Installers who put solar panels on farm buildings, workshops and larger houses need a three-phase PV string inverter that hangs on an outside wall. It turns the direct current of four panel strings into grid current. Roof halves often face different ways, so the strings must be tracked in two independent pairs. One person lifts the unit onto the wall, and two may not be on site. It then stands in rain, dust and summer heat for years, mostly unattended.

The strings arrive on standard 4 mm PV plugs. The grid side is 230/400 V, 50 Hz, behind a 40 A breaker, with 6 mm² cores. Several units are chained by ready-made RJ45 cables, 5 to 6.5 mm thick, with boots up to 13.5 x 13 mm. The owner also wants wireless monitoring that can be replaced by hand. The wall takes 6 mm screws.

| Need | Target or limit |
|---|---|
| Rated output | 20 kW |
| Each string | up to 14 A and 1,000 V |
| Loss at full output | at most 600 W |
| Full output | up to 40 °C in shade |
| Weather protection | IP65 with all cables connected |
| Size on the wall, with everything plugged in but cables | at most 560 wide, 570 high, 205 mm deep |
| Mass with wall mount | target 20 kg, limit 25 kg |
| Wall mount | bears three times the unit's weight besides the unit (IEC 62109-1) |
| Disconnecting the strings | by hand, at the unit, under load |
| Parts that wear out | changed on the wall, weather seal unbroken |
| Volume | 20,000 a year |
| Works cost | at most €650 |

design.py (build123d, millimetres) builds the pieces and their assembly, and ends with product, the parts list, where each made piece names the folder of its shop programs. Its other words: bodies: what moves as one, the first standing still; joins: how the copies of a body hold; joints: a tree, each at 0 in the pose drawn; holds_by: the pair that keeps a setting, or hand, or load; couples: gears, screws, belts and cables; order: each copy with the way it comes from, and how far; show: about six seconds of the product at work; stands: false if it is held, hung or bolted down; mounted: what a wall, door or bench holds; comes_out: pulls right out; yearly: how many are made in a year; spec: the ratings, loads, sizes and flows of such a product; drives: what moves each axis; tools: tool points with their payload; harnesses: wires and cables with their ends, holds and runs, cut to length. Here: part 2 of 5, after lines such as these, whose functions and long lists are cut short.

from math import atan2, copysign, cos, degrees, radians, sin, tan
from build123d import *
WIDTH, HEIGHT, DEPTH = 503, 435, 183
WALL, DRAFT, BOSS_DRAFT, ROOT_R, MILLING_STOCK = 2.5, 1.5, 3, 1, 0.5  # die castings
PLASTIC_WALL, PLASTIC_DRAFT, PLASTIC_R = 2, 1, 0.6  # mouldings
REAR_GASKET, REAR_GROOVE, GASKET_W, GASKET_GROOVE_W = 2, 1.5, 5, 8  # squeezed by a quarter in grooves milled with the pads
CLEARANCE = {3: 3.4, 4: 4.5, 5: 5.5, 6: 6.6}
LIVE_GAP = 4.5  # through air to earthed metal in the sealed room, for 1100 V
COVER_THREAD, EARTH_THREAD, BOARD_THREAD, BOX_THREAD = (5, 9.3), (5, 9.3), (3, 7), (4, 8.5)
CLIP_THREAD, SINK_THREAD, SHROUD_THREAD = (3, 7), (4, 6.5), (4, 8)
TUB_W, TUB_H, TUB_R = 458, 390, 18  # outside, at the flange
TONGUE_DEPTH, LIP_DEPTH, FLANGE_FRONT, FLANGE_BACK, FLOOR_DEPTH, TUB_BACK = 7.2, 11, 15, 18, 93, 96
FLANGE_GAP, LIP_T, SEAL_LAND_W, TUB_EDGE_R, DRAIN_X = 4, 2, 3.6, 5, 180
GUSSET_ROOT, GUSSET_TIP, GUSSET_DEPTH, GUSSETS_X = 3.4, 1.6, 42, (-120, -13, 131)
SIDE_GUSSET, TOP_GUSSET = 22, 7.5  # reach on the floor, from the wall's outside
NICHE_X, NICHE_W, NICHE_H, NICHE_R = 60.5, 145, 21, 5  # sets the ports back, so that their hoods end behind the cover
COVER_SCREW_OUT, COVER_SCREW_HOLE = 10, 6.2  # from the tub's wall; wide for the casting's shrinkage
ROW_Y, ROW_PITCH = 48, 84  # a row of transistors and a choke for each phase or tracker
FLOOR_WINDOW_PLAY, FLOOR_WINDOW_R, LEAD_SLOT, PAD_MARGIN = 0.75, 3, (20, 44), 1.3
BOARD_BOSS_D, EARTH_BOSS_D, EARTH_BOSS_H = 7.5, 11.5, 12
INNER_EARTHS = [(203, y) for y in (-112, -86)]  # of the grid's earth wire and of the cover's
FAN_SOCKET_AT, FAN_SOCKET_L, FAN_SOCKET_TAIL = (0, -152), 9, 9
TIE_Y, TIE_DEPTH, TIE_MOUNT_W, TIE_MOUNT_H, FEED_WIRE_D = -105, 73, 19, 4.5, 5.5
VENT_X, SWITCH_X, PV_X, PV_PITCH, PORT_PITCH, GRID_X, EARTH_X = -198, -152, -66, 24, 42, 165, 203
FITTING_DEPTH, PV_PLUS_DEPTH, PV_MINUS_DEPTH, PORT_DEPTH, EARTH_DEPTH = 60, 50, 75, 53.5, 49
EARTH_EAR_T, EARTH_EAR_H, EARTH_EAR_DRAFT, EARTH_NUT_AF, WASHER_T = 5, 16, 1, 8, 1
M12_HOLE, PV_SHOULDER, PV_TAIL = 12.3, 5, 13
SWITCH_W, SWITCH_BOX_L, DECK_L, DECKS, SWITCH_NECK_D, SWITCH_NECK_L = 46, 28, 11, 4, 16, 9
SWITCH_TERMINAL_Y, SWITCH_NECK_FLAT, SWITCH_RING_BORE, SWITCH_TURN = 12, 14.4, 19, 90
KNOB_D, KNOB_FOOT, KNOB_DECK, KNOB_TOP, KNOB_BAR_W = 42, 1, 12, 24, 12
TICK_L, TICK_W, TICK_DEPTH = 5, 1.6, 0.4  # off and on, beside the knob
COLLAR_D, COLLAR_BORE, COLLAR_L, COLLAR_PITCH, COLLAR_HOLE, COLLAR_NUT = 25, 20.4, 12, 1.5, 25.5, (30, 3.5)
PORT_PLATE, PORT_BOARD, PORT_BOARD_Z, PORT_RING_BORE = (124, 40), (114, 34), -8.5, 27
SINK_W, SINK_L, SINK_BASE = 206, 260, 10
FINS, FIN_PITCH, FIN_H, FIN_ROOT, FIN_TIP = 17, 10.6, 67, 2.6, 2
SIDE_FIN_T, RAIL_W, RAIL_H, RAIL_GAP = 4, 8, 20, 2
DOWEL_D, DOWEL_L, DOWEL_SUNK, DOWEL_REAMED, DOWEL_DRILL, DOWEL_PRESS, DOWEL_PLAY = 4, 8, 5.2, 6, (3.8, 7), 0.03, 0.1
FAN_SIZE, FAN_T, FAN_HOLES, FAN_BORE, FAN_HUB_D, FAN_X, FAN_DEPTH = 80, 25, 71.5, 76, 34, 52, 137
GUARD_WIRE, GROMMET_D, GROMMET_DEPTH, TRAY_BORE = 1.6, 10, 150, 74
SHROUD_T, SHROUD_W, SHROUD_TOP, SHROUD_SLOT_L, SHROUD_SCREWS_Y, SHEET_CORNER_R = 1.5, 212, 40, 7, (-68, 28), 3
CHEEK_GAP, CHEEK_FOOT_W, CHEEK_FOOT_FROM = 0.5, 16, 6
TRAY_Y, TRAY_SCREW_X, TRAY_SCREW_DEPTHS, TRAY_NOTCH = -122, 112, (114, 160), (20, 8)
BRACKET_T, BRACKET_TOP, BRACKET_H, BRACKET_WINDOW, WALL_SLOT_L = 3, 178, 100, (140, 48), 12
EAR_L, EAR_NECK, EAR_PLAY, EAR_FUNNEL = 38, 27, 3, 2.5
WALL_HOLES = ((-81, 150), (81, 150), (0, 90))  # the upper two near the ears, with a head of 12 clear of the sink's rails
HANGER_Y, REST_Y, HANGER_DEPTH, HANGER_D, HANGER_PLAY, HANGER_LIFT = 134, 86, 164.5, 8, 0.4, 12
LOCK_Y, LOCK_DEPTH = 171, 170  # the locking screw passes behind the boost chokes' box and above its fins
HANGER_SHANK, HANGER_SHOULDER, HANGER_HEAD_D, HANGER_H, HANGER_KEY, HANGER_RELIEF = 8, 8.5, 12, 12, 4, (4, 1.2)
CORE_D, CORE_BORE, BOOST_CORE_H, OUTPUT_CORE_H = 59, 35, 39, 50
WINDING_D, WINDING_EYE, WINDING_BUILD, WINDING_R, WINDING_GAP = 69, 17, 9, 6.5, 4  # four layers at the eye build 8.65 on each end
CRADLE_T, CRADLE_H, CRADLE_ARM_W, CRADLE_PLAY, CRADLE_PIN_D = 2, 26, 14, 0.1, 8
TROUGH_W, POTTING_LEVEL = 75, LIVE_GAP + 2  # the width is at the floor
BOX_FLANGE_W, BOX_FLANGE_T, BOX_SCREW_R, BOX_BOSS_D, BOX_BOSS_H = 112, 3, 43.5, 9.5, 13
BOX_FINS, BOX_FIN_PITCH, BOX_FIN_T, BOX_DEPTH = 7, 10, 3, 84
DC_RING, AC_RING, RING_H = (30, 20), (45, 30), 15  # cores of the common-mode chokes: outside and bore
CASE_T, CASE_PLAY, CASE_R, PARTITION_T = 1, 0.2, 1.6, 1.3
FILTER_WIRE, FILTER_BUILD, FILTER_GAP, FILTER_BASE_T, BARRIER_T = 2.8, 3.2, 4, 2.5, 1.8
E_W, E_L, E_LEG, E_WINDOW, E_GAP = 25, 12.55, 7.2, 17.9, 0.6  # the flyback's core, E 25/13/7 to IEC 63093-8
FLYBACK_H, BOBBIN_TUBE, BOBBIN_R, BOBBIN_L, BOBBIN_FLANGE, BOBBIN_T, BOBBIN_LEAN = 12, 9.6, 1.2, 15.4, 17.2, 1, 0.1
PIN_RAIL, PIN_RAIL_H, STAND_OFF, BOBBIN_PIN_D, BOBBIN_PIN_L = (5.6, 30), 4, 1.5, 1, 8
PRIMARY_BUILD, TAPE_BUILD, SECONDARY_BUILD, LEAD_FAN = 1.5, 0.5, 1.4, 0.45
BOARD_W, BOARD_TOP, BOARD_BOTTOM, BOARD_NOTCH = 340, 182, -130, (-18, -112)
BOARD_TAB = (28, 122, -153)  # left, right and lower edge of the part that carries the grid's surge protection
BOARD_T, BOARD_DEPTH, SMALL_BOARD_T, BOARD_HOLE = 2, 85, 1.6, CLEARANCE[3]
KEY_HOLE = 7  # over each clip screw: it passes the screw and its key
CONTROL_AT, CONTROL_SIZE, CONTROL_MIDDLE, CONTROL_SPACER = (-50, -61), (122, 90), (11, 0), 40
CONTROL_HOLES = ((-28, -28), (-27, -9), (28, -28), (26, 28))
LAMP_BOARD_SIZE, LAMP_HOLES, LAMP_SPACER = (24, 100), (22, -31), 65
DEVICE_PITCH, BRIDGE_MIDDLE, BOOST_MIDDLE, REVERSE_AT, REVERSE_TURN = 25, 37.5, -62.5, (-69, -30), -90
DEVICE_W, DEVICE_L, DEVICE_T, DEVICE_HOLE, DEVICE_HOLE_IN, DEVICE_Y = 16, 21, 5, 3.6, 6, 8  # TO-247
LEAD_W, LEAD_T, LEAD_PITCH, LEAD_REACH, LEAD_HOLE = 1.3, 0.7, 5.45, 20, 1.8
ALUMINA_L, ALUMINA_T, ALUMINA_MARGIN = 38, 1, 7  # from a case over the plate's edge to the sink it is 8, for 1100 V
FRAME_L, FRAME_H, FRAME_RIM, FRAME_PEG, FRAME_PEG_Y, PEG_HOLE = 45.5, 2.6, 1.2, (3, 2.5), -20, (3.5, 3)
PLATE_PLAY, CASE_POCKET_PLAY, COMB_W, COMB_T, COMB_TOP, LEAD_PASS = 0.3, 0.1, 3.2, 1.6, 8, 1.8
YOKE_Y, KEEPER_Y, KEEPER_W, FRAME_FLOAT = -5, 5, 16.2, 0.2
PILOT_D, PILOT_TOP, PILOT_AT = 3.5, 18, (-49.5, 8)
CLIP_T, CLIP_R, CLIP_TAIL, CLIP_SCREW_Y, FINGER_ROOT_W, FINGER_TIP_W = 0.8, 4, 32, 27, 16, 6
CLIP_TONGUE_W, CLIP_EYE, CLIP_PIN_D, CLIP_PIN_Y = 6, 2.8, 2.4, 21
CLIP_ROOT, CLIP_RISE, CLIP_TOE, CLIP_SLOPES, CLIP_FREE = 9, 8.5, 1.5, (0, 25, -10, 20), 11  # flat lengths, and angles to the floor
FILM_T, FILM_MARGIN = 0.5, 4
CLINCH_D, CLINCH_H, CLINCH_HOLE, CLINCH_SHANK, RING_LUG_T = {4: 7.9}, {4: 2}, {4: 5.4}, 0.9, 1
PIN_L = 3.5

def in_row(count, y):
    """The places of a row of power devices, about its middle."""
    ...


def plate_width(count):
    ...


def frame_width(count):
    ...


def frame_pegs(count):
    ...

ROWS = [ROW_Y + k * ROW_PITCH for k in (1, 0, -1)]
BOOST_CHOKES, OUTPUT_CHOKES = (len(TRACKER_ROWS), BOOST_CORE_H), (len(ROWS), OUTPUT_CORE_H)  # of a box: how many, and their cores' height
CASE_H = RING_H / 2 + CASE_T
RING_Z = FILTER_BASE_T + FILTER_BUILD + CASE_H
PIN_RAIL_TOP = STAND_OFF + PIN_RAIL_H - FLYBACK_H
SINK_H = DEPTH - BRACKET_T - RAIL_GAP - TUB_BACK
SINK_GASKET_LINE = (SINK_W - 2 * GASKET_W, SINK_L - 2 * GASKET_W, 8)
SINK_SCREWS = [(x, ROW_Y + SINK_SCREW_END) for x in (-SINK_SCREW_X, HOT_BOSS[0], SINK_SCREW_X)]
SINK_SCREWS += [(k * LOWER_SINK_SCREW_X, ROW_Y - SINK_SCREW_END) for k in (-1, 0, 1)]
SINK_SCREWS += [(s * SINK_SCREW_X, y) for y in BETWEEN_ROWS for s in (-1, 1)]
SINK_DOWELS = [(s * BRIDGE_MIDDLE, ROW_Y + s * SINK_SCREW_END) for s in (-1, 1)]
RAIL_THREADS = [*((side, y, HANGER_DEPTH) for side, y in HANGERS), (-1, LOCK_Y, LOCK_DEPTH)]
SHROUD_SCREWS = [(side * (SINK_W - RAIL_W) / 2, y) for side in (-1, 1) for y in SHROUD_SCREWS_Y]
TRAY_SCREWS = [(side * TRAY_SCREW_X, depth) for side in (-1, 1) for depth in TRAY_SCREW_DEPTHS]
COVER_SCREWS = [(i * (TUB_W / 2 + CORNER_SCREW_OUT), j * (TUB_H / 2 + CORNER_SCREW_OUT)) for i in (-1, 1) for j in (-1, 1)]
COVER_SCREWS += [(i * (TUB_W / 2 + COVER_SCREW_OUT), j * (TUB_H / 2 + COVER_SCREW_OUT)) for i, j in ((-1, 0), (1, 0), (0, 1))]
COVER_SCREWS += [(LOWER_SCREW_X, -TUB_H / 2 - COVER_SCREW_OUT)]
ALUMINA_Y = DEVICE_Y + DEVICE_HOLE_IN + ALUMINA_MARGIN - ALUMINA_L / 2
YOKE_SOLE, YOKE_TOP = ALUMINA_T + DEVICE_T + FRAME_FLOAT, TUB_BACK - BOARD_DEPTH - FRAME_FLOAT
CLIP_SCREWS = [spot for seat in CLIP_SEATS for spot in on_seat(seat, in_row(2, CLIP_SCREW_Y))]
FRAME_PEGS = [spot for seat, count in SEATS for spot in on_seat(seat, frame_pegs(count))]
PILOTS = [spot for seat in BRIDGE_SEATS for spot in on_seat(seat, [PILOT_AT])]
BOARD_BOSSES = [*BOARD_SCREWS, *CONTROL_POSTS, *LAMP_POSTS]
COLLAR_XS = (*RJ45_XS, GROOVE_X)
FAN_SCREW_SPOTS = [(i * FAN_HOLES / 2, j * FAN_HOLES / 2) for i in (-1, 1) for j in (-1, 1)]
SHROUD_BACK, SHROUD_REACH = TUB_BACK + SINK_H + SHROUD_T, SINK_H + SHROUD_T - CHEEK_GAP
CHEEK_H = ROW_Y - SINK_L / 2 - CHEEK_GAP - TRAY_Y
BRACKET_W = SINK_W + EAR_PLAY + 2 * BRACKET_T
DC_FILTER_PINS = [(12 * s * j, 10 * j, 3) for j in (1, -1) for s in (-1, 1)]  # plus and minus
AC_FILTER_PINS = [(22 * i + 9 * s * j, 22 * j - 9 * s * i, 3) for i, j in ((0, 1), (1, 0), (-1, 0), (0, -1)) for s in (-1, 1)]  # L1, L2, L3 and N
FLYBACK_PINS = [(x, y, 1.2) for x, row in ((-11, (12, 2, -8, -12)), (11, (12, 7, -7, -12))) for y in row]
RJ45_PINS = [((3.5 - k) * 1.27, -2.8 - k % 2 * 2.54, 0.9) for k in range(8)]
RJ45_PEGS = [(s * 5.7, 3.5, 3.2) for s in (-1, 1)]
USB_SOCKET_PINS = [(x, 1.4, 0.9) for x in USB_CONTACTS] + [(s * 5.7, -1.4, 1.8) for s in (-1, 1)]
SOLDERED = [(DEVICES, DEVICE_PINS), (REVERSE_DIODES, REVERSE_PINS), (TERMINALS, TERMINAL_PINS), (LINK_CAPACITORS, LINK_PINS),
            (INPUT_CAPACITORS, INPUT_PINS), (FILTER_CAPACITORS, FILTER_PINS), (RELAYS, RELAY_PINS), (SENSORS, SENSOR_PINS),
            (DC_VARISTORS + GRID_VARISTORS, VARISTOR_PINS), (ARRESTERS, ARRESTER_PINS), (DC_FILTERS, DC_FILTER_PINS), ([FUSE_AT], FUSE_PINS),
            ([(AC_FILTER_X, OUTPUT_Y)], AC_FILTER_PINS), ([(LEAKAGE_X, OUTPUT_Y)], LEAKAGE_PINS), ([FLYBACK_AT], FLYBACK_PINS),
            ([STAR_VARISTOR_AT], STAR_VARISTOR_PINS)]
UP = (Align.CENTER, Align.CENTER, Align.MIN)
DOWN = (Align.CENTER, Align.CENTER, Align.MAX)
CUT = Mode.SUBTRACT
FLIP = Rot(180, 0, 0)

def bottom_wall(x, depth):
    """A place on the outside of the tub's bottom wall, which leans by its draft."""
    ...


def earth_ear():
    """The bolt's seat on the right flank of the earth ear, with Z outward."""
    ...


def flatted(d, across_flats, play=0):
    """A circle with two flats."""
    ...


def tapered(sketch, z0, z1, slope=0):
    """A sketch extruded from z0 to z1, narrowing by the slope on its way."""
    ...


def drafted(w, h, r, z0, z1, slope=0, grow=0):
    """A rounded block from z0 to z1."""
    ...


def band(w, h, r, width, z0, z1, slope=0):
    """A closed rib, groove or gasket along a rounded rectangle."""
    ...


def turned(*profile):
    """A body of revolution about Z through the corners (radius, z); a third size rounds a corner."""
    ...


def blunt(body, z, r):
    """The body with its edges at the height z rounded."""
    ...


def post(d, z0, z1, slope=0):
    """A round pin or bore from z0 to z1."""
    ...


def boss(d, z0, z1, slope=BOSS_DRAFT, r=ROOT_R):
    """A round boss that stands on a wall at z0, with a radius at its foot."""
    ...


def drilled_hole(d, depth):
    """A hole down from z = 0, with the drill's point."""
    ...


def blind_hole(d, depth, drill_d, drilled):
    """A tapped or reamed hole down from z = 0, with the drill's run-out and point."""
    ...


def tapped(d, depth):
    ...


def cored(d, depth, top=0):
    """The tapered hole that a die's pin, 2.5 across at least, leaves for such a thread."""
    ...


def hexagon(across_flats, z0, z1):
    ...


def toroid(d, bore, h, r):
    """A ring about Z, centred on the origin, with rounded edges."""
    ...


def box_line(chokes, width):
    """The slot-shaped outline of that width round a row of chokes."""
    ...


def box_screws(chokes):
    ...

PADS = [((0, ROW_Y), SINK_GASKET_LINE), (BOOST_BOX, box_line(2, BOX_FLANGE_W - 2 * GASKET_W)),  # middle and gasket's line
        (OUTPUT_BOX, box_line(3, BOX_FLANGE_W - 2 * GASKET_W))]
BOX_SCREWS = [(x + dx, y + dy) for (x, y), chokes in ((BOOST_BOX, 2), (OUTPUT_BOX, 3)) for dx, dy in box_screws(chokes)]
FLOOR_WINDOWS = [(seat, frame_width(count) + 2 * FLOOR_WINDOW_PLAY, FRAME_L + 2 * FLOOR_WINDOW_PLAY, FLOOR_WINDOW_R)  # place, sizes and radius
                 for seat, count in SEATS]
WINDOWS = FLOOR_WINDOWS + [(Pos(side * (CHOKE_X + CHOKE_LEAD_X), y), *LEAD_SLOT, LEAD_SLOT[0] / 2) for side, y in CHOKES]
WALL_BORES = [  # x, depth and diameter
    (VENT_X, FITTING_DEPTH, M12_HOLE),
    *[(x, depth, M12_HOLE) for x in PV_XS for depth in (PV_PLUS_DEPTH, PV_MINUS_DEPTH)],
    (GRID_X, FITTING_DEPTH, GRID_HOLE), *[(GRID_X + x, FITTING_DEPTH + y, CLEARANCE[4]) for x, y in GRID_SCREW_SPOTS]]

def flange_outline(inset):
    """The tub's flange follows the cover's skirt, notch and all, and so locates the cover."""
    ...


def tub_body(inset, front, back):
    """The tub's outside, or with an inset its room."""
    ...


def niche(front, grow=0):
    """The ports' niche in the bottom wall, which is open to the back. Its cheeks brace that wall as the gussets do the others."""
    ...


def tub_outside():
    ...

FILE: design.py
def gusset(reach):
    """A rib between floor and wall, along X from the wall's outside."""
    with BuildPart() as rib:
        for depth, length, t in ((FLOOR_DEPTH + 1, reach, GUSSET_ROOT), (GUSSET_DEPTH, WALL + 3, GUSSET_TIP)):
            with BuildSketch(Plane.XY.offset(-depth)):
                Rectangle(length, t, align=(Align.MIN, Align.CENTER))
        loft(ruled=True)
        fillet(rib.edges().filter_by(lambda edge: edge.center().X > 0 and edge.center().Z > -FLOOR_DEPTH), 0.7)
    return rib.part


def tub_room():
    """The room inside, which spares the gussets and the niche."""
    side, top = gusset(SIDE_GUSSET), gusset(TOP_GUSSET)
    with BuildPart() as room:
        add(tub_body(WALL, 0, FLOOR_DEPTH))
        add([*[Pos(s * TUB_W / 2, y) * Rot(0, 0, 90 + 90 * s) * side for s in (-1, 1) for y in ROWS],
             *[Pos(x, TUB_H / 2) * Rot(0, 0, -90) * top for x in GUSSETS_X],
             blunt(niche(FLANGE_FRONT, WALL), -FLANGE_FRONT, WALL)], mode=CUT)
        fillet(room.edges(Select.NEW), ROOT_R)
    return room.part


def wall_cores(out=0.5):
    """What the die's slide forms in the bottom wall: the fittings' holes and the switch's two ticks."""
    switch = bottom_wall(SWITCH_X, FITTING_DEPTH)
    return ([bottom_wall(x, depth) * post(d - 0.1, -WALL - 0.2, out, -2) for x, depth, d in WALL_BORES]
            + [bottom_wall(x, PORT_DEPTH) * Pos(0, 0, -NICHE_H) * post(COLLAR_HOLE - 0.1, -WALL - 0.2, out, -2) for x in COLLAR_XS]
            + [switch * tapered(flatted(SWITCH_NECK_D, SWITCH_NECK_FLAT, 0.3), -WALL - 0.2, out, -2)]
            + [switch * Rot(0, 0, -turn) * Pos((KNOB_D + TICK_L) / 2 + 1, 0) * drafted(TICK_L, TICK_W, TICK_W / 2, -TICK_DEPTH, out, -15)
               for turn in (0, SWITCH_TURN)])


def tub_casting(stock=MILLING_STOCK):
    """The tub as it leaves the die, with stock on the seal's land, the board's bosses, the pads and in their grooves."""
    back, pads = FLOOR_DEPTH + WALL, TUB_BACK + stock
    with BuildPart() as tub:
        add(tub_outside())
        # Flange with drain channel, the tongue that presses the seal, and the ear for the outer earth bolt
        add(tapered(flange_outline(0), -FLANGE_BACK, -LIP_DEPTH, BOSS_DRAFT))
        add(blunt(tapered(flange_outline(LIP_T), -LIP_DEPTH, -FLANGE_FRONT, 2 * BOSS_DRAFT), -FLANGE_FRONT, 0.8), mode=CUT)
        add(drafted(TUB_W, TUB_H, TUB_R, -FLANGE_FRONT, stock - TONGUE_DEPTH, DRAFT, SEAL_LAND_W - WALL + 0.5))
        with Locations((EARTH_X, -TUB_H / 2)):
            ear_end = -EARTH_DEPTH - EARTH_EAR_H / 2
            add(blunt(drafted(EARTH_EAR_T, 2 * EARTH_EAR_H, 2, -FLANGE_BACK, ear_end, EARTH_EAR_DRAFT), ear_end, ROOT_R))
        fillet(tub.edges(Select.NEW).filter_by(lambda edge: edge.center().Z < -FLANGE_BACK - 1), 2 * ROOT_R)
        for depth in (FLANGE_BACK, FLANGE_FRONT):
            land = tub.faces().filter_by_position(Axis.Z, -depth - 0.01, 0.01 - depth).sort_by(SortBy.AREA)[-1]
            fillet(land.inner_wires()[0].edges(), ROOT_R)
        with Locations(*[(s * DRAIN_X, FLANGE_GAP - HEIGHT / 2) for s in (-1, 1)]):
            add(blunt(drafted(12, 10, 1.5, -FLANGE_FRONT, -TONGUE_DEPTH, -10), -FLANGE_FRONT, ROOT_R), mode=CUT)
        # Pads for the heat sink and the choke boxes, each with its gasket's groove
        for middle, line in PADS:
            with Locations(middle):
                add(drafted(*line, -back, -pads, 60, GASKET_W + PAD_MARGIN))
                add(blunt(band(*line, GASKET_GROOVE_W - 3 * MILLING_STOCK, REAR_GROOVE - pads, -pads, -10), REAR_GROOVE - pads, 0.8), mode=CUT)
        add(tub_room(), mode=CUT)
        # Bosses for the boards and the earth wires
        for spots, d, top, screw in ((BOARD_BOSSES, BOARD_BOSS_D, BOARD_DEPTH - stock, BOARD_THREAD),
                                     (INNER_EARTHS, EARTH_BOSS_D, FLOOR_DEPTH - EARTH_BOSS_H, EARTH_THREAD)):
            with Locations(*spots):
                add(boss(d, -FLOOR_DEPTH, -top) - Pos(0, 0, -top) * cored(*screw))
        # Windows for the transistors and the chokes' leads, and the holes in flange and wall
        add([*[place * drafted(*window, -FLOOR_DEPTH, -pads, 2 * BOSS_DRAFT, 0.3) for place, *window in WINDOWS],
             *[Pos(x, y) * post(COVER_SCREW_HOLE, -FLANGE_BACK, -FLANGE_FRONT, -BOSS_DRAFT) for x, y in COVER_SCREWS], *wall_cores()], mode=CUT)
    return tub.part


def make_tub():
    floor_holes = [*[(spot, CLEARANCE[4]) for spot in SINK_SCREWS + BOX_SCREWS], *[(spot, DOWEL_D + DOWEL_PLAY) for spot in SINK_DOWELS],
                   *[(spot, CLEARANCE[3]) for spot in CLIP_SCREWS], (FAN_SOCKET_AT, M12_HOLE)]
    with BuildPart() as tub:
        add(tub_casting(stock=0))
        add([*[Pos(middle) * band(*line, GASKET_GROOVE_W, REAR_GROOVE - TUB_BACK, -TUB_BACK) for middle, line in PADS],
             *[Pos(spot) * post(d, -TUB_BACK, -FLOOR_DEPTH) for spot, d in floor_holes],
             *[Pos(x, y, -BOARD_DEPTH) * tapped(*BOARD_THREAD) for x, y in BOARD_BOSSES],
             *[Pos(x, y, EARTH_BOSS_H - FLOOR_DEPTH) * tapped(*EARTH_THREAD) for x, y in INNER_EARTHS],
             earth_ear() * post(CLEARANCE[5], -EARTH_EAR_T, 0.5)], mode=CUT)
    return tub.part


def make_sink_gasket():
    with BuildPart() as gasket:
        add(band(*SINK_GASKET_LINE, GASKET_W, 0, REAR_GASKET))
    return gasket.part


def box_gasket(chokes):
    with BuildPart() as gasket:
        add(band(*box_line(chokes, BOX_FLANGE_W - 2 * GASKET_W), GASKET_W, 0, REAR_GASKET))
    return gasket.part


def make_boost_box_gasket():
    return box_gasket(2)


def make_output_box_gasket():
    return box_gasket(3)


# Cooling and hanging

def sink_profile():
    """The extruded section: the base on y = 0, tapered fins, and a rail on each side fin."""
    half, inner = SINK_W / 2, SINK_W / 2 - SIDE_FIN_T
    side = [(half, 0), (half, -SINK_H), (half - RAIL_W, -SINK_H), (half - RAIL_W, RAIL_H - SINK_H),
            (inner, RAIL_H + SIDE_FIN_T - SINK_H), (inner, -SINK_BASE)]
    fin = [(FIN_ROOT / 2, -SINK_BASE), (FIN_TIP / 2, -SINK_BASE - FIN_H), (-FIN_TIP / 2, -SINK_BASE - FIN_H), (-FIN_ROOT / 2, -SINK_BASE)]
    fins = [(((FINS - 1) / 2 - k) * FIN_PITCH + x, y) for k in range(FINS) for x, y in fin]
    with BuildSketch() as profile:
        Polygon(*reversed(side + fins + [(-x, y) for x, y in reversed(side)]), align=None)
        fillet(profile.vertices().filter_by_position(Axis.Y, -SINK_BASE - 0.1, -SINK_BASE + 0.1), 2)
        fillet(profile.vertices().filter_by_position(Axis.Y, -SINK_BASE - FIN_H - 0.1, -SINK_BASE - FIN_H + 0.1), 0.8)
        fillet(profile.vertices().group_by(Axis.Y)[0], 1)
    return profile.sketch


def make_heat_sink():
    with BuildPart() as sink:
        extrude(Plane.XZ * sink_profile(), amount=SINK_L / 2, both=True)
        with Locations(*[(x, y - ROW_Y) for x, y in CLIP_SCREWS]):
            add(tapped(*CLIP_THREAD), mode=CUT)
        with Locations(*[(x, y - ROW_Y) for x, y in FRAME_PEGS]):
            add(drilled_hole(*PEG_HOLE), mode=CUT)
        with Locations(*[(x, y - ROW_Y) for x, y in SINK_SCREWS]):
            add(tapped(*SINK_THREAD), mode=CUT)
        with Locations(*[(x, y - ROW_Y) for x, y in SINK_DOWELS]):
            add(blind_hole(DOWEL_D - DOWEL_PRESS, DOWEL_REAMED, *DOWEL_DRILL), mode=CUT)
        # Threads through the rails for the hangers and the locking screw, and in their backs for the shroud
        with Locations(*[(side * (SINK_W - RAIL_W) / 2, y - ROW_Y, TUB_BACK - depth) for side, y, depth in RAIL_THREADS]):
            Cylinder(2.5, RAIL_W, rotation=(0, 90, 0), mode=CUT)
        with Locations(*[Pos(x, y - ROW_Y, -SINK_H) * FLIP for x, y in SHROUD_SCREWS]):
            add(tapped(*SHROUD_THREAD), mode=CUT)
    return sink.part


def channel(width, height, t, r=None):
    """The section of a sheet bent to a U, its web's outside on y = 0. The inner radius is r, or one thickness."""
    with BuildSketch() as section:
        Rectangle(width, height, align=(Align.CENTER, Align.MIN))
        fillet(section.vertices().group_by(Axis.Y)[0], (r or t) + t)
        with Locations((0, t)):
            RectangleRounded(width - 2 * t, 2 * height, r or t, align=(Align.CENTER, Align.MIN), mode=CUT)
    return section.sketch


def shroud_back():
    """The flat of the shroud's back, with Y up from the tray. Its slots take the spread of the extruded rails."""
    t, top = SHROUD_T, SHROUD_TOP - TRAY_Y
    with BuildSketch() as back:
        with Locations((0, top)):
            Rectangle(SINK_W - 4 * t, top - 3 * t, align=(Align.CENTER, Align.MAX))
            Rectangle(SINK_W - 6 * t, top - CHEEK_GAP, align=(Align.CENTER, Align.MAX))
            RectangleRounded(SHROUD_W, top - CHEEK_H - 2 * t, SHEET_CORNER_R, align=(Align.CENTER, Align.MAX))
        fillet(back.vertices().filter_by(lambda vertex: abs(vertex.X) < SINK_W / 2 - 2.5 * t and vertex.Y < CHEEK_H), 1)
        with Locations((0, CHEEK_H + t)), GridLocations(SINK_W - 4 * t, 0, 2, 1):
            Circle(t, mode=CUT)
        with Locations(*[(x, y - TRAY_Y) for x, y in SHROUD_SCREWS]):
            SlotOverall(SHROUD_SLOT_L, CLEARANCE[4], mode=CUT)
    return back.sketch


def shroud_cheek():
    """A cheek beside the fans, in line with a side fin, with X up from the tray and Y from the back."""
    with BuildSketch() as cheek:
        with Locations((3 * SHROUD_T, 0)):
            Rectangle(CHEEK_H - 3 * SHROUD_T, SHROUD_REACH, align=Align.MIN)
        fillet(cheek.vertices().sort_by_distance((CHEEK_H, SHROUD_REACH))[0], SHEET_CORNER_R)
    return cheek.sketch


def cheek_foot():
    """The flange that the tray is screwed to, with X outward from the cheek's inside and Y from the back."""
    with BuildSketch() as foot:
        with Locations((0, CHEEK_FOOT_FROM)):
            Rectangle(CHEEK_FOOT_W + SHROUD_T, SHROUD_REACH - CHEEK_FOOT_FROM, align=Align.MIN)
        fillet(foot.vertices().group_by(Axis.X)[-1], SHEET_CORNER_R)
        with Locations(*[(TRAY_SCREW_X + SHROUD_T - SINK_W / 2, SHROUD_BACK - depth) for depth in TRAY_SCREW_DEPTHS]):
            Circle(CLINCH_HOLE[4] / 2, mode=CUT)
    return foot.sketch


def make_fan_shroud():
    """Closes the fin channels, and folds into two cheeks below the sink. The origin lies on its back, level with the tray."""
    t = SHROUD_T
    with BuildPart() as foot:
        extrude(Pos(CHEEK_FOOT_W, 0) * channel(2 * CHEEK_FOOT_W, CHEEK_H / 2, t), amount=SHROUD_REACH)
        extrude(Plane.XZ * cheek_foot(), amount=3 * t, dir=(0, 1, 0), mode=Mode.INTERSECT)
    with BuildPart() as shroud:
        extrude(Plane.XZ * channel(SINK_W, SHROUD_REACH, t), amount=CHEEK_H, dir=(0, 1, 0))
        extrude(Plane.YZ * shroud_cheek(), amount=SINK_W, both=True, mode=Mode.INTERSECT)
        add(Pos(SINK_W / 2 - t, 0) * foot.part)
        mirror(about=Plane.YZ)
        extrude(shroud_back(), amount=t)
        fillet([shroud.edges().sort_by_distance((s * (SINK_W - t) / 2, 3 * t, CHEEK_FOOT_FROM))[0] for s in (-1, 1)], 1)
    return shroud.part


def make_fan_tray():
    """Carries both fans. With its four screws undone it drops out between tub and wall; the notch passes the fans' socket."""
    front = SHROUD_BACK - SHROUD_REACH - FAN_DEPTH
    with BuildPart() as tray:
        with BuildSketch() as outline:
            with Locations((0, front)):
                Rectangle(SINK_W + 2 * CHEEK_FOOT_W, SHROUD_REACH, align=(Align.CENTER, Align.MIN))
                Rectangle(*TRAY_NOTCH, align=(Align.CENTER, Align.MIN), mode=CUT)
            fillet(outline.vertices(), SHEET_CORNER_R)
            with GridLocations(2 * FAN_X, 0, 2, 1):
                Circle(TRAY_BORE / 2, mode=CUT)
                with Locations(*FAN_SCREW_SPOTS):
                    Circle(CLEARANCE[4] / 2, mode=CUT)
            with Locations((0, GROMMET_DEPTH - FAN_DEPTH)):
                Circle(GROMMET_D / 2, mode=CUT)
            with Locations(*[(x, depth - FAN_DEPTH) for x, depth in TRAY_SCREWS]):
                SlotOverall(SHROUD_SLOT_L, CLEARANCE[4], mode=CUT)
        extrude(amount=SHROUD_T)
    return tray.part


def bracket_ear():
    """An ear of the wall bracket, with X up from its top edge and Y from the wall.

    A hook catches the upper hanger and leads it down into its slot. The lower hanger only leans on the ear's edge.
    """
    middle, half, seat = DEPTH - HANGER_DEPTH, (HANGER_D + HANGER_PLAY) / 2, HANGER_Y + HANGER_PLAY / 2 - BRACKET_TOP
    back, front, edge = middle - half, middle + half, middle - HANGER_D / 2
    upper, lower = (HANGER_Y + HANGER_LIFT + s * EAR_FUNNEL - BRACKET_TOP for s in (1, -1))
    heel = REST_Y + HANGER_LIFT + HANGER_D / 2 - BRACKET_TOP
    with BuildSketch() as ear:
        Polygon((0, 0), (0, EAR_NECK), (upper + EAR_NECK - back, EAR_NECK), (upper, back), (seat, back), (seat, front), (lower, front),
                (lower + EAR_L - front, EAR_L), (heel + EAR_L - edge, EAR_L), (heel, edge), (-BRACKET_H, edge), (-BRACKET_H, 0), align=None)
        fillet([v for v in ear.vertices() if v.Y > 1 and abs(v.X - seat) > 0.1], 2)
        with Locations((seat, middle)):
            Circle(half, mode=CUT)
    return ear.sketch


def lock_hole():
    """The locking screw's place on the left ear, with Z outward. It lies above the choke box's fins, where a hand reaches in."""
    return Pos(-BRACKET_W / 2, LOCK_Y - BRACKET_TOP, DEPTH - LOCK_DEPTH) * Rot(0, -90, 0)


def bracket_holes():
    with BuildSketch() as holes:
        with Locations(*[(x, y - BRACKET_TOP) for x, y in WALL_HOLES]):
            SlotOverall(WALL_SLOT_L, CLEARANCE[6])
        with Locations((0, -BRACKET_H / 2)):
            RectangleRounded(*BRACKET_WINDOW, 4 * BRACKET_T)
    return holes.sketch


def make_wall_bracket():
    """A plate with two ears. The origin lies on the wall, at the top edge. It takes a sink 2.5 over or under size, and 1.5 too deep.

    The locking screw clamps the sink to the left ear. The right ear floats on two shoulders, so the sink can grow as it warms.
    """
    with BuildPart() as bracket:
        extrude(Plane.YZ * bracket_ear(), amount=BRACKET_W / 2, both=True)
        extrude(Plane.XZ * channel(BRACKET_W, EAR_L, BRACKET_T), amount=BRACKET_H, dir=(0, -1, 0), mode=Mode.INTERSECT)
        extrude(bracket_holes(), amount=BRACKET_T, mode=CUT)
        add(lock_hole() * post(CLEARANCE[6], -BRACKET_T, 0), mode=CUT)
    return bracket.part


def hanger_head():
    """The corners (radius, z) of the hanger's shoulder and head."""
    r, rim = HANGER_D / 2, HANGER_HEAD_D / 2
    return [(r - 0.2, 0), (r, 0.2), (r, HANGER_SHOULDER - 0.3), (r + 0.3, HANGER_SHOULDER), (rim - 0.3, HANGER_SHOULDER),
            (rim, HANGER_SHOULDER + 0.3), (rim, HANGER_H - 0.5), (rim - 0.5, HANGER_H), (0, HANGER_H)]


def make_hanger():
    """Shoulder stud with an M5 thread, set with thread-locking adhesive and 2 Nm; the relief lets the shoulder seat on the rail."""
    neck, neck_l = HANGER_RELIEF[0] / 2, HANGER_RELIEF[1]
    with BuildPart() as hanger:
        add(turned((0, -HANGER_SHANK), (2.5, -HANGER_SHANK), (2.5, -neck_l), (neck, -neck_l), (neck, 0), *hanger_head()))
        add(hexagon(HANGER_KEY, HANGER_H - 0.75 * HANGER_KEY, HANGER_H), mode=CUT)
    return hanger.part


def axial_frame(size, t, bore, hub_d, screws, screw_d):
    flange = round(t / 6)
    with BuildPart() as frame:
        for z in (0, t - flange):
            add(drafted(size, size, 4, z, z + flange))
        Cylinder(size / 2 - 0.3, t, align=UP)
        with Locations(*screws):
            Cylinder(3.8, t, align=UP)
            Cylinder(CLEARANCE[screw_d] / 2, t, align=UP, mode=CUT)
        Cylinder(bore / 2, t, align=UP, mode=CUT)
        # Struts and stator on the outlet side
        with Locations((0, 0, t)):
            Box(bore + 1, flange, 2.5, align=DOWN)
            Box(flange, bore + 1, 2.5, align=DOWN)
            Cylinder(hub_d / 2, 2.5, align=DOWN)
            Cylinder(hub_d / 2 - 4, t - flange - 3, align=DOWN)
        add(post(3.1, 0, t - 3), mode=CUT)
    return frame.part


def axial_rotor(t, bore, hub_d, chords):
    hub, cup = hub_d / 2, round(t / 6) + 2.9
    with BuildPart() as blade:
        for radius, chord, slope in zip((hub - 2, bore / 2), chords, (52, 33)):
            with BuildSketch(Plane.YZ.offset(radius)):
                with Locations((0, t / 2 - 1)):
                    Rectangle(chord, 1.2, rotation=slope)
        loft(ruled=True)
        Cylinder(bore / 2 - 1, t, align=UP, rotation=(0, 0, 180), mode=Mode.INTERSECT)
    with BuildPart() as rotor:
        add(turned((0, 1.5), (hub - 1, 1.5), (hub, 2.5), (hub, t - 3.5), (hub - 3.5, t - 3.5), (hub - 3.5, cup), (1.5, cup),
                   (1.5, t - 4), (0, t - 4)))
        with PolarLocations(0, 7):
            add(blade.part)
    return rotor.part


def make_fan_frame():
    return axial_frame(FAN_SIZE, FAN_T, FAN_BORE, FAN_HUB_D, FAN_SCREW_SPOTS, 4)


def make_fan_rotor():
    return axial_rotor(FAN_T, FAN_BORE, FAN_HUB_D, chords=(17, 27))


def make_fan_guard():
    r = GUARD_WIRE / 2
    with BuildPart() as guard:
        with Locations(*[(x, y, -r) for x, y in FAN_SCREW_SPOTS]):
            add(toroid(8.5, CLEARANCE[4], GUARD_WIRE, 0.4))
        with Locations(*[Pos(0, 0, -r) * Rot(0, 0, a) for a in (45, 135)]):
            Box(FAN_HOLES / cos(radians(45)) - 7, GUARD_WIRE, GUARD_WIRE - 0.4)
        with Locations((0, 0, -GUARD_WIRE - 0.2)):
            for radius in range(8, 39, 6):
                Torus(radius, r)
    return guard.part


def make_tie_mount():
    """A self-adhesive plate with a bridge for a cable tie"""
    with BuildPart() as mount:
        add(drafted(TIE_MOUNT_W, TIE_MOUNT_W, 2, 0, 1.5))
        add(drafted(6, 9, 1, 1.5, TIE_MOUNT_H, BOSS_DRAFT))
        with Locations((0, 0, 2.3)):
            Box(8, 4.5, 1.6, mode=CUT)
    return mount.part


def make_grommet():
    r = GROMMET_D / 2
    with BuildPart() as grommet:
        add(turned((r - 2, 2.5), (r - 0.5, 2.5), (r + 0.7, 0.8), (r + 0.7, 0), (r, 0), (r, -SHROUD_T), (r + 2, -SHROUD_T),
                   (r + 2, -SHROUD_T - 2), (r - 2, -SHROUD_T - 2)))
    return grommet.part


# Chokes

def winding_depth(core_h):
    """How far a choke's middle lies below its box's flange."""
    return LIVE_GAP + WINDING_BUILD + core_h / 2


def trough_depth(core_h):
    return winding_depth(core_h) + core_h / 2 + WINDING_BUILD + CRADLE_T


def trough(chokes, core_h, grow=0, top=0):
    with BuildPart() as body:
        add(drafted(*box_line(chokes, TROUGH_W), -trough_depth(core_h) - grow, -top, -DRAFT, grow))
        fillet(body.edges().group_by(Axis.Z)[0], ROOT_R + grow)
    return body.part


def trough_room(chokes, core_h, top):
    """The trough's hollow, which spares a pin for each cradle."""
    floor = -trough_depth(core_h)
    with BuildPart() as room:
        add(trough(chokes, core_h, top=top))
        with GridLocations(0, ROW_PITCH, 1, chokes):
            add(boss(CRADLE_PIN_D, floor, floor + CRADLE_T, r=ROOT_R / 2), mode=CUT)
    return room.part


def box_casting(chokes, core_h, stock=MILLING_STOCK):
    """A finned trough for potted chokes as it leaves the die, its flange's finished face on z = 0."""
    back, flat_r, end = trough_depth(core_h) + WALL, TROUGH_W / 2 - 4, (chokes - 1) * ROW_PITCH / 2
    lug = blunt(drafted(2 * BOX_BOSS_D, BOX_BOSS_D, BOX_BOSS_D / 2, -BOX_FLANGE_T, -BOX_BOSS_H, BOSS_DRAFT), -BOX_BOSS_H, ROOT_R)
    with BuildPart() as box:
        add(drafted(*box_line(chokes, BOX_FLANGE_W), -BOX_FLANGE_T, stock, -DRAFT))
        add(trough(chokes, core_h, WALL))
        add([Pos(x, y) * Rot(0, 0, degrees(atan2(y - max(-end, min(y, end)), x))) * Pos(-BOX_BOSS_D / 2, 0) * lug for x, y in box_screws(chokes)])
        fillet(box.edges(Select.NEW).filter_by(lambda edge: edge.center().Z < -BOX_FLANGE_T - 1), 2 * ROOT_R)
        fillet(box.faces().filter_by(Plane.XY).sort_by(Axis.Z)[-2].inner_wires()[0].edges(), 1.5)
        for k in range(BOX_FINS):
            x = (k - (BOX_FINS - 1) / 2) * BOX_FIN_PITCH
            reach = end + (flat_r ** 2 - (abs(x) + BOX_FIN_T / 2) ** 2) ** 0.5
            with Locations((x, 0)):
                add(drafted(BOX_FIN_T, 2 * reach, BOX_FIN_T / 2, -back, -BOX_DEPTH, DRAFT))
        floor = box.faces().filter_by(Plane.XY).filter_by_position(Axis.Z, -back - 0.01, 0.01 - back)[0]
        fillet([edge for root in floor.inner_wires() for edge in root.edges()], ROOT_R)
        add([trough_room(chokes, core_h, -stock), *[Pos(spot) * cored(*BOX_THREAD, stock) for spot in box_screws(chokes)]], mode=CUT)
    return box.part


def choke_box(chokes, core_h):
    with BuildPart() as box:
        add(box_casting(chokes, core_h, stock=0))
        with Locations(*box_screws(chokes)):
            add(tapped(*BOX_THREAD), mode=CUT)
    return box.part


def make_boost_choke_box():
    return choke_box(*BOOST_CHOKES)


def make_output_choke_box():
    return choke_box(*OUTPUT_CHOKES)


def make_choke_cradle():
    """A cross on the trough's pin. Its four fingers hold the winding 3 off the wall while the potting runs round and under it."""
    inner, eye, lean = WINDING_D / 2 + CRADLE_PLAY, (CRADLE_PIN_D + ROOT_R) / 2, 0.3
    with BuildSketch() as cross:
        Rectangle(2 * WINDING_D, CRADLE_ARM_W)
        Rectangle(CRADLE_ARM_W, 2 * WINDING_D)
        fillet(cross.vertices(), 3)
    with BuildPart() as cradle:
        add(turned((eye, 0), (inner + CRADLE_T, 0), (inner + CRADLE_T - lean, CRADLE_H), (inner + lean, CRADLE_H, 0.8),
                   (inner, CRADLE_T, 2 * PLASTIC_R), (eye + CRADLE_PLAY, CRADLE_T)))
        add(tapered(cross.sketch, 0, CRADLE_H, PLASTIC_DRAFT), mode=Mode.INTERSECT)
    return cradle.part


def choke_core(core_h):
    with BuildPart() as core:
        add(toroid(CORE_D, CORE_BORE, core_h, 2))
    return core.part


def wound_ring(core_h):
    return toroid(WINDING_D, WINDING_EYE, core_h + 2 * WINDING_BUILD, WINDING_R)


def choke_winding(core_h):
    """Three 2 mm wires in hand. The first and last turn part where the leads rise."""
    with BuildPart() as winding:
        add(wound_ring(core_h))
        add(choke_core(core_h), mode=CUT)
        with Locations(((CORE_D + CORE_BORE) / 4, 0)):
            Box(WINDING_GAP, WINDING_GAP, core_h, align=UP, mode=CUT)
    return winding.part


def make_boost_choke_core():
    return choke_core(BOOST_CORE_H)


def make_boost_choke_winding():
    """40 turns: 0.39 mH unloaded, 0.17 at 32 A. At 40 kHz the copper loses 13 W and the core 11."""
    return choke_winding(BOOST_CORE_H)


def make_output_choke_core():
    return choke_core(OUTPUT_CORE_H)


def make_output_choke_winding():
    """48 turns: 0.71 mH unloaded, 0.36 at the crest. On a link of 800 V the ripple is 24% of the crest."""
    return choke_winding(OUTPUT_CORE_H)


def potting(chokes, core_h):
    with BuildPart() as resin:
        add(trough_room(chokes, core_h, POTTING_LEVEL))
        with GridLocations(0, ROW_PITCH, 1, chokes):
            add(Pos(0, 0, -winding_depth(core_h)) * wound_ring(core_h), mode=CUT)
            add(Pos(0, 0, -trough_depth(core_h)) * make_choke_cradle(), mode=CUT)
    return resin.part


def make_boost_potting():
    return potting(*BOOST_CHOKES)


def make_output_potting():
    return potting(*OUTPUT_CHOKES)


def filter_core(ring):
    with BuildPart() as core:
        Cylinder(ring[0] / 2, RING_H)
        Hole(ring[1] / 2)
    return core.part


def round_ring(ring, build=0):
    """The outside of a cased core, or of a layer of wire on it."""
    side = CASE_PLAY + CASE_T + build
    return toroid(ring[0] + 2 * side, ring[1] - 2 * side, 2 * (CASE_H + build), CASE_R + build)


def filter_case(ring, partition=False):
    """Half of the trough that keeps the wire's pull off the brittle ribbon, with its rim on z = 0."""
    outer, inner, lean = ring[0] / 2 + CASE_PLAY, ring[1] / 2 - CASE_PLAY, 0.08
    with BuildPart() as case:
        add(turned((outer + CASE_T, 0), (outer + CASE_T - lean, CASE_H, CASE_R), (inner - CASE_T + lean, CASE_H, CASE_R), (inner - CASE_T, 0)))
        if partition:
            add(drafted(2 * (outer + CASE_T + FILTER_BUILD), PARTITION_T, 0.4, 0, CASE_H + FILTER_BUILD, 0.6))
        add(turned((inner - lean, 0), (inner, RING_H / 2, CASE_PLAY), (outer, RING_H / 2, CASE_PLAY), (outer + lean, 0)), mode=CUT)
    return case.part


def filter_winding(ring, pins, width):
    """One conductor's sector of a common-mode choke, about Y. The wire's two ends pass through base and board."""
    with BuildPart() as winding:
        add(round_ring(ring, FILTER_BUILD))
        Box(width, 2 * ring[0], 2 * RING_Z, mode=Mode.INTERSECT)
        for s in (-1, 1):
            split(bisect_by=Plane.YZ.rotated((0, 0, 90 + s * (90 - 360 / len(pins)))).offset(FILTER_GAP / 2))
        add([Pos(x, y) * post(FILTER_WIRE, -RING_Z - PIN_L, -CASE_H) for x, y, _ in pins[:2]])
        add(round_ring(ring), mode=CUT)
    return winding.part


def filter_base(ring, pins, barriers=0):
    """Spaces the leads. A case without a partition rests on ribs between the windings, which rise as barriers through its eye."""
    d, bore, top = ring[0] + 2 * (CASE_PLAY + CASE_T), ring[1] - 2 * (CASE_PLAY + CASE_T), FILTER_BASE_T
    with BuildPart() as base:
        add(post(d + 2 * FILTER_BUILD + 2, 0, top, PLASTIC_DRAFT))
        if barriers:
            with PolarLocations(0, barriers, 90 + 360 / len(pins), 180):
                add(drafted(d, BARRIER_T + 0.4, PLASTIC_R, top, top + FILTER_BUILD, PLASTIC_DRAFT))
                add(drafted(bore - 0.3, BARRIER_T, PLASTIC_R, top + FILTER_BUILD, RING_Z + CASE_H, PLASTIC_DRAFT))
            fillet(base.faces().filter_by(Plane.XY).sort_by(Axis.Z)[1].inner_wires()[0].edges(), PLASTIC_R)
        add([Pos(x, y) * post(hole, 0, top, -BOSS_DRAFT) for x, y, hole in pins], mode=CUT)
    return base.part


def make_dc_filter_core():
    return filter_core(DC_RING)


def make_dc_filter_case():
    """A partition all round the ring's section and across its eye makes the way from plus to minus 10 long."""
    return filter_case(DC_RING, partition=True)


def make_dc_filter_winding():
    """6 turns: 1 mH."""
    return filter_winding(DC_RING, DC_FILTER_PINS, width=40)


def make_dc_filter_base():
    return filter_base(DC_RING, DC_FILTER_PINS)


def make_ac_filter_core():
    return filter_core(AC_RING)


def make_ac_filter_case():
    return filter_case(AC_RING)


def make_ac_filter_winding():
    """5 turns: 0.7 mH."""
    return filter_winding(AC_RING, AC_FILTER_PINS, width=22)


def make_ac_filter_base():
    return filter_base(AC_RING, AC_FILTER_PINS, barriers=2)


# Flyback transformer, about its coils' axis, which is X

def e_core(stock=0):
    """Half the core, with its outer legs' ends on x = 0. The middle leg is ground back by half the gap."""
    with BuildPart() as core:
        with BuildSketch():
            with Locations((-stock, 0)):
                Rectangle(E_L + stock, E_W, align=(Align.MIN, Align.CENTER))
            with GridLocations(0, (E_WINDOW + E_LEG) / 2, 1, 2):
                RectangleRounded(E_WINDOW, (E_WINDOW - E_LEG) / 2, 0.3, mode=CUT)
            if not stock:
                Rectangle(E_GAP, E_WINDOW, mode=CUT)
        extrude(amount=E_LEG / 2, both=True)
    return core.part


def make_flyback_core():
    return e_core()


def bobbin_bore():
    return Rot(0, 90, 0) * drafted(E_LEG, E_LEG, 0, E_WINDOW / 2, -E_WINDOW / 2, 0.5, 0.3)


def make_flyback_bobbin():
    """A tube and two flanges, each on a rail for four pins. The rails' feet leave room for the wires' ends."""
    inner, top, side, sole = BOBBIN_L / 2, BOBBIN_FLANGE / 2, BOBBIN_TUBE / 2, PIN_RAIL_TOP - PIN_RAIL_H
    edge, outer = inner + BOBBIN_LEAN, inner + BOBBIN_T
    with BuildPart() as end:
        with BuildSketch(Plane.XZ):
            Polygon((edge, PIN_RAIL_TOP), (outer + 1.5 * BOBBIN_LEAN, PIN_RAIL_TOP), (outer, top), (edge, top), (inner, 0), align=None)
        extrude(amount=top, both=True)
        add(drafted(E_W, BOBBIN_FLANGE, 0, PIN_RAIL_TOP, top, PLASTIC_DRAFT), mode=Mode.INTERSECT)
        with Locations((edge + PIN_RAIL[0] / 2, 0)):
            add(drafted(*PIN_RAIL, PLASTIC_R, PIN_RAIL_TOP, -FLYBACK_H, PLASTIC_DRAFT))
            add(blunt(drafted(E_W, PIN_RAIL[1] - 3, 1, sole, -FLYBACK_H, -BOSS_DRAFT), sole, 0.4), mode=CUT)
    with BuildPart() as bobbin:
        with BuildSketch(Plane.YZ) as tube:
            Polygon((side, 0), (side - 0.05, side), (0.05 - side, side), (-side, 0), (0.05 - side, -side), (side - 0.05, -side), align=None)
            fillet(tube.vertices().filter_by(lambda vertex: abs(vertex.Y) > 1), BOBBIN_R)
        extrude(amount=inner + BOBBIN_T / 2, both=True)
        with PolarLocations(0, 2):
            add(end.part)
        add(bobbin_bore(), mode=CUT)
        add([Pos(x, y) * post(BOBBIN_PIN_D - 0.05, sole, BOBBIN_PIN_L - PIN_L - FLYBACK_H) for x, y, _ in FLYBACK_PINS], mode=CUT)
    return bobbin.part


def flyback_layer(under, build, length, ends=(), wire=0):
    """A layer over those under it. Each of the wire's ends drops between the flanges, and is wrapped round its pin."""
    level = STAND_OFF / 2 - FLYBACK_H
    with BuildPart() as layer:
        add(Rot(0, 90, 0) * band(BOBBIN_TUBE + 2 * under + build, BOBBIN_TUBE + 2 * under + build, BOBBIN_R + under + build / 2, build,
                                 -length / 2, length / 2))
        for x, y, _ in ends:
            drop = copysign((length - wire) / 2 - 0.1, x), y * LEAD_FAN
            add(Pos(drop) * post(wire, level, -BOBBIN_TUBE / 2 - under - 0.2))
            with BuildSketch(Plane.XY.offset(level)):
                SlotCenterPoint(((drop[0] + x) / 2, (drop[1] + y) / 2), drop, wire + 0.1)
                with Locations((x, y)):
                    Circle(BOBBIN_PIN_D / 2 + wire)
                    Circle(BOBBIN_PIN_D / 2, mode=CUT)
            extrude(amount=wire / 2, both=True)
    return layer.part


def make_flyback_primary():
    """70 turns, 0.7 mH. The 7 turns for the switcher's own supply are a winding of their own"""
    return flyback_layer(0, PRIMARY_BUILD, BOBBIN_L, FLYBACK_PINS[:4], 0.5)


def make_flyback_barrier():
    return flyback_layer(PRIMARY_BUILD, TAPE_BUILD, BOBBIN_L - 1.4)


def make_flyback_secondary():
    """7 turns of two triple-insulated wires in hand."""
    return flyback_layer(PRIMARY_BUILD + TAPE_BUILD, SECONDARY_BUILD, BOBBIN_L - 2, FLYBACK_PINS[4:], 0.9)


# Boards and what stands on them

def board_outline(grow=0):
    x, top, bottom = BOARD_W / 2 + grow, BOARD_TOP + grow, BOARD_BOTTOM - grow
    notch_x, notch_y = (v - grow for v in BOARD_NOTCH)
    left, right, end = BOARD_TAB[0] - grow, BOARD_TAB[1] + grow, BOARD_TAB[2] - grow
    with BuildSketch() as sketch:
        Polygon((x, bottom), (x, top), (-x, top), (-x, notch_y), (notch_x, notch_y), (notch_x, bottom),
                (left, bottom), (left, end), (right, end), (right, bottom), align=None)
        fillet(sketch.vertices(), 3)
    return sketch.sketch


def make_power_board():
    holes = [(x + dx, y + dy, d) for spots, pins in SOLDERED for x, y in spots for dx, dy, d in pins]
    holes += [(x, y, PILOT_D) for x, y in PILOTS] + [(x, y, BOARD_HOLE) for x, y in BOARD_BOSSES] + [(x, y, KEY_HOLE) for x, y in CLIP_SCREWS]
    with BuildPart() as board:
        with BuildSketch():
            add(board_outline())
            for size in sorted({d for _, _, d in holes}):
                with Locations(*[(x, y) for x, y, d in holes if d == size]):
                    Circle(size / 2, mode=CUT)
        extrude(amount=BOARD_T)
    return board.part


def make_insulating_sheet():
    with BuildPart() as sheet:
        with BuildSketch():
            add(board_outline(FILM_MARGIN))
            with Locations(*BOARD_BOSSES):
                Circle(BOARD_BOSS_D / 2 + ROOT_R, mode=CUT)
            with Locations(*SINK_SCREWS, *BOX_SCREWS):
                Circle(BUTTON_HEADS[4][0] / 2 + 0.5, mode=CUT)
            for seat, width, height, r in FLOOR_WINDOWS:
                wider = 3 if seat.position.Y == ROWS[0] else 0  # the top row's windows take in the sink's corner screws
                with Locations(seat * Pos(0, -height / 2)):
                    RectangleRounded(width + wider, height / 2 + CLIP_TAIL + 3, r, align=(Align.CENTER, Align.MIN), mode=CUT)
        extrude(amount=FILM_T)
    return sheet.part


def small_board(size, screws, pins=(), middle=(0, 0)):
    with BuildPart() as board:
        with BuildSketch():
            with Locations(middle):
                RectangleRounded(*size, 2)
            with Locations(*screws):
                Circle(BOARD_HOLE / 2, mode=CUT)
            for x, y, d in pins:
                with Locations((x, y)):
                    Circle(d / 2, mode=CUT)
        extrude(amount=SMALL_BOARD_T)
    return board.part


def make_control_board():
    return small_board(CONTROL_SIZE, CONTROL_HOLES, middle=CONTROL_MIDDLE)


def make_lamp_board():
    return small_board(LAMP_BOARD_SIZE, [(0, y) for y in LAMP_HOLES])


def make_port_board():
    jacks = ((-PORT_PITCH, RJ45_PINS + RJ45_PEGS), (0, RJ45_PINS + RJ45_PEGS), (PORT_PITCH, USB_SOCKET_PINS))
    return small_board(PORT_BOARD, GridLocations(PORT_PITCH, 0, 2, 1), [(middle + x, y, d) for middle, pins in jacks for x, y, d in pins])


def insulator_plate(count):
    """Lies unpierced under a row of TO-247 cases and the bends of their leads. Paste on both faces"""
    with BuildPart() as plate:
        with BuildSketch():
            RectangleRounded(plate_width(count), ALUMINA_L, 1)
        extrude(amount=ALUMINA_T)
    return plate.part


def make_bridge_insulator_plate():
    return insulator_plate(4)


def make_pair_insulator_plate():
    return insulator_plate(2)


def plate_recess(count):
    return Pos(0, ALUMINA_Y) * drafted(plate_width(count), ALUMINA_L, 0.5, 0, ALUMINA_T + 0.1, PLASTIC_DRAFT, PLATE_PLAY)


def device_rooms(count):
    """The pockets of a row's cases and the slots for their leads, which are all open to the back."""
    with BuildPart() as rooms:
        add(plate_recess(count))
        with Locations(*in_row(count, DEVICE_Y + DEVICE_HOLE_IN - DEVICE_L / 2)):
            add(drafted(DEVICE_W, DEVICE_L, 0.2, YOKE_SOLE, ALUMINA_T, -BOSS_DRAFT, CASE_POCKET_PLAY))
        with Locations(*in_row(count, DEVICE_Y - LEAD_REACH + 3)), GridLocations(LEAD_PITCH, 0, 3, 1):
            add(drafted(LEAD_PASS, 6 + LEAD_PASS, 0.4, FRAME_H, ALUMINA_T, -BOSS_DRAFT))
    return rooms.part


def device_frame(count):
    """Comes with the power board: its yoke and keepers lie loosely between the soldered cases and the board.

    Its recess carries the plate, a pin and a keeper hold each clip under its key holes, and two pegs find the sink.
    """
    with BuildPart() as frame:
        add(drafted(frame_width(count), FRAME_L, 2, 0, FRAME_H, PLASTIC_DRAFT))
        with Locations(*in_row(count, DEVICE_Y - LEAD_REACH)), GridLocations(LEAD_PITCH, 0, 4, 1):
            add(drafted(COMB_W, COMB_T, 0.4, FRAME_H, COMB_TOP, PLASTIC_DRAFT))
        with Locations((0, YOKE_Y)):
            add(drafted(plate_width(count), COMB_T, 0.4, FRAME_H, YOKE_TOP, PLASTIC_DRAFT))
        with Locations((0, KEEPER_Y)), GridLocations(2 * DEVICE_PITCH, 0, count // 2, 1):
            add(drafted(KEEPER_W, COMB_T, 0.4, FRAME_H, YOKE_TOP, PLASTIC_DRAFT))
        with Locations((0, CLIP_PIN_Y)), GridLocations(2 * DEVICE_PITCH, 0, count // 2, 1):
            add(boss(CLIP_PIN_D, FRAME_H, YOKE_TOP, PLASTIC_DRAFT, PLASTIC_R / 2))
        with Locations(*frame_pegs(count)):
            add(post(FRAME_PEG[0], 0, -FRAME_PEG[1], PLASTIC_DRAFT))
        chamfer(frame.edges().group_by(Axis.Z)[0], PLASTIC_R)
        add(device_rooms(count), mode=CUT)
    return frame.part


def make_bridge_frame():
    """Its pilot places it on the power board until the leads are in."""
    r = PILOT_D / 2
    with BuildPart() as frame:
        add(device_frame(4))
        with Locations(PILOT_AT):
            add(boss(PILOT_D, FRAME_H, PILOT_TOP, 0.6, PLASTIC_R))
        chamfer(frame.edges().group_by(Axis.Z)[-1], 0.6 * r)
    return frame.part


def make_pair_frame():
    return device_frame(2)


def clip_course():
    """The clip's flat lengths from its tail on, and the bends between them. The last bend lies on the case, over the chip."""
    rise, fall, r = radians(CLIP_SLOPES[1]), radians(-CLIP_SLOPES[2]), CLIP_R + CLIP_T / 2
    crown = TUB_BACK - FLOOR_DEPTH + CLIP_RISE * sin(rise) + 2 * r * (1 - cos(rise))
    descent = (crown - ALUMINA_T - DEVICE_T - 2 * r * (1 - cos(fall))) / sin(fall)
    return (CLIP_ROOT, CLIP_RISE, descent, CLIP_TOE), [b - a for a, b in zip(CLIP_SLOPES, CLIP_SLOPES[1:])]
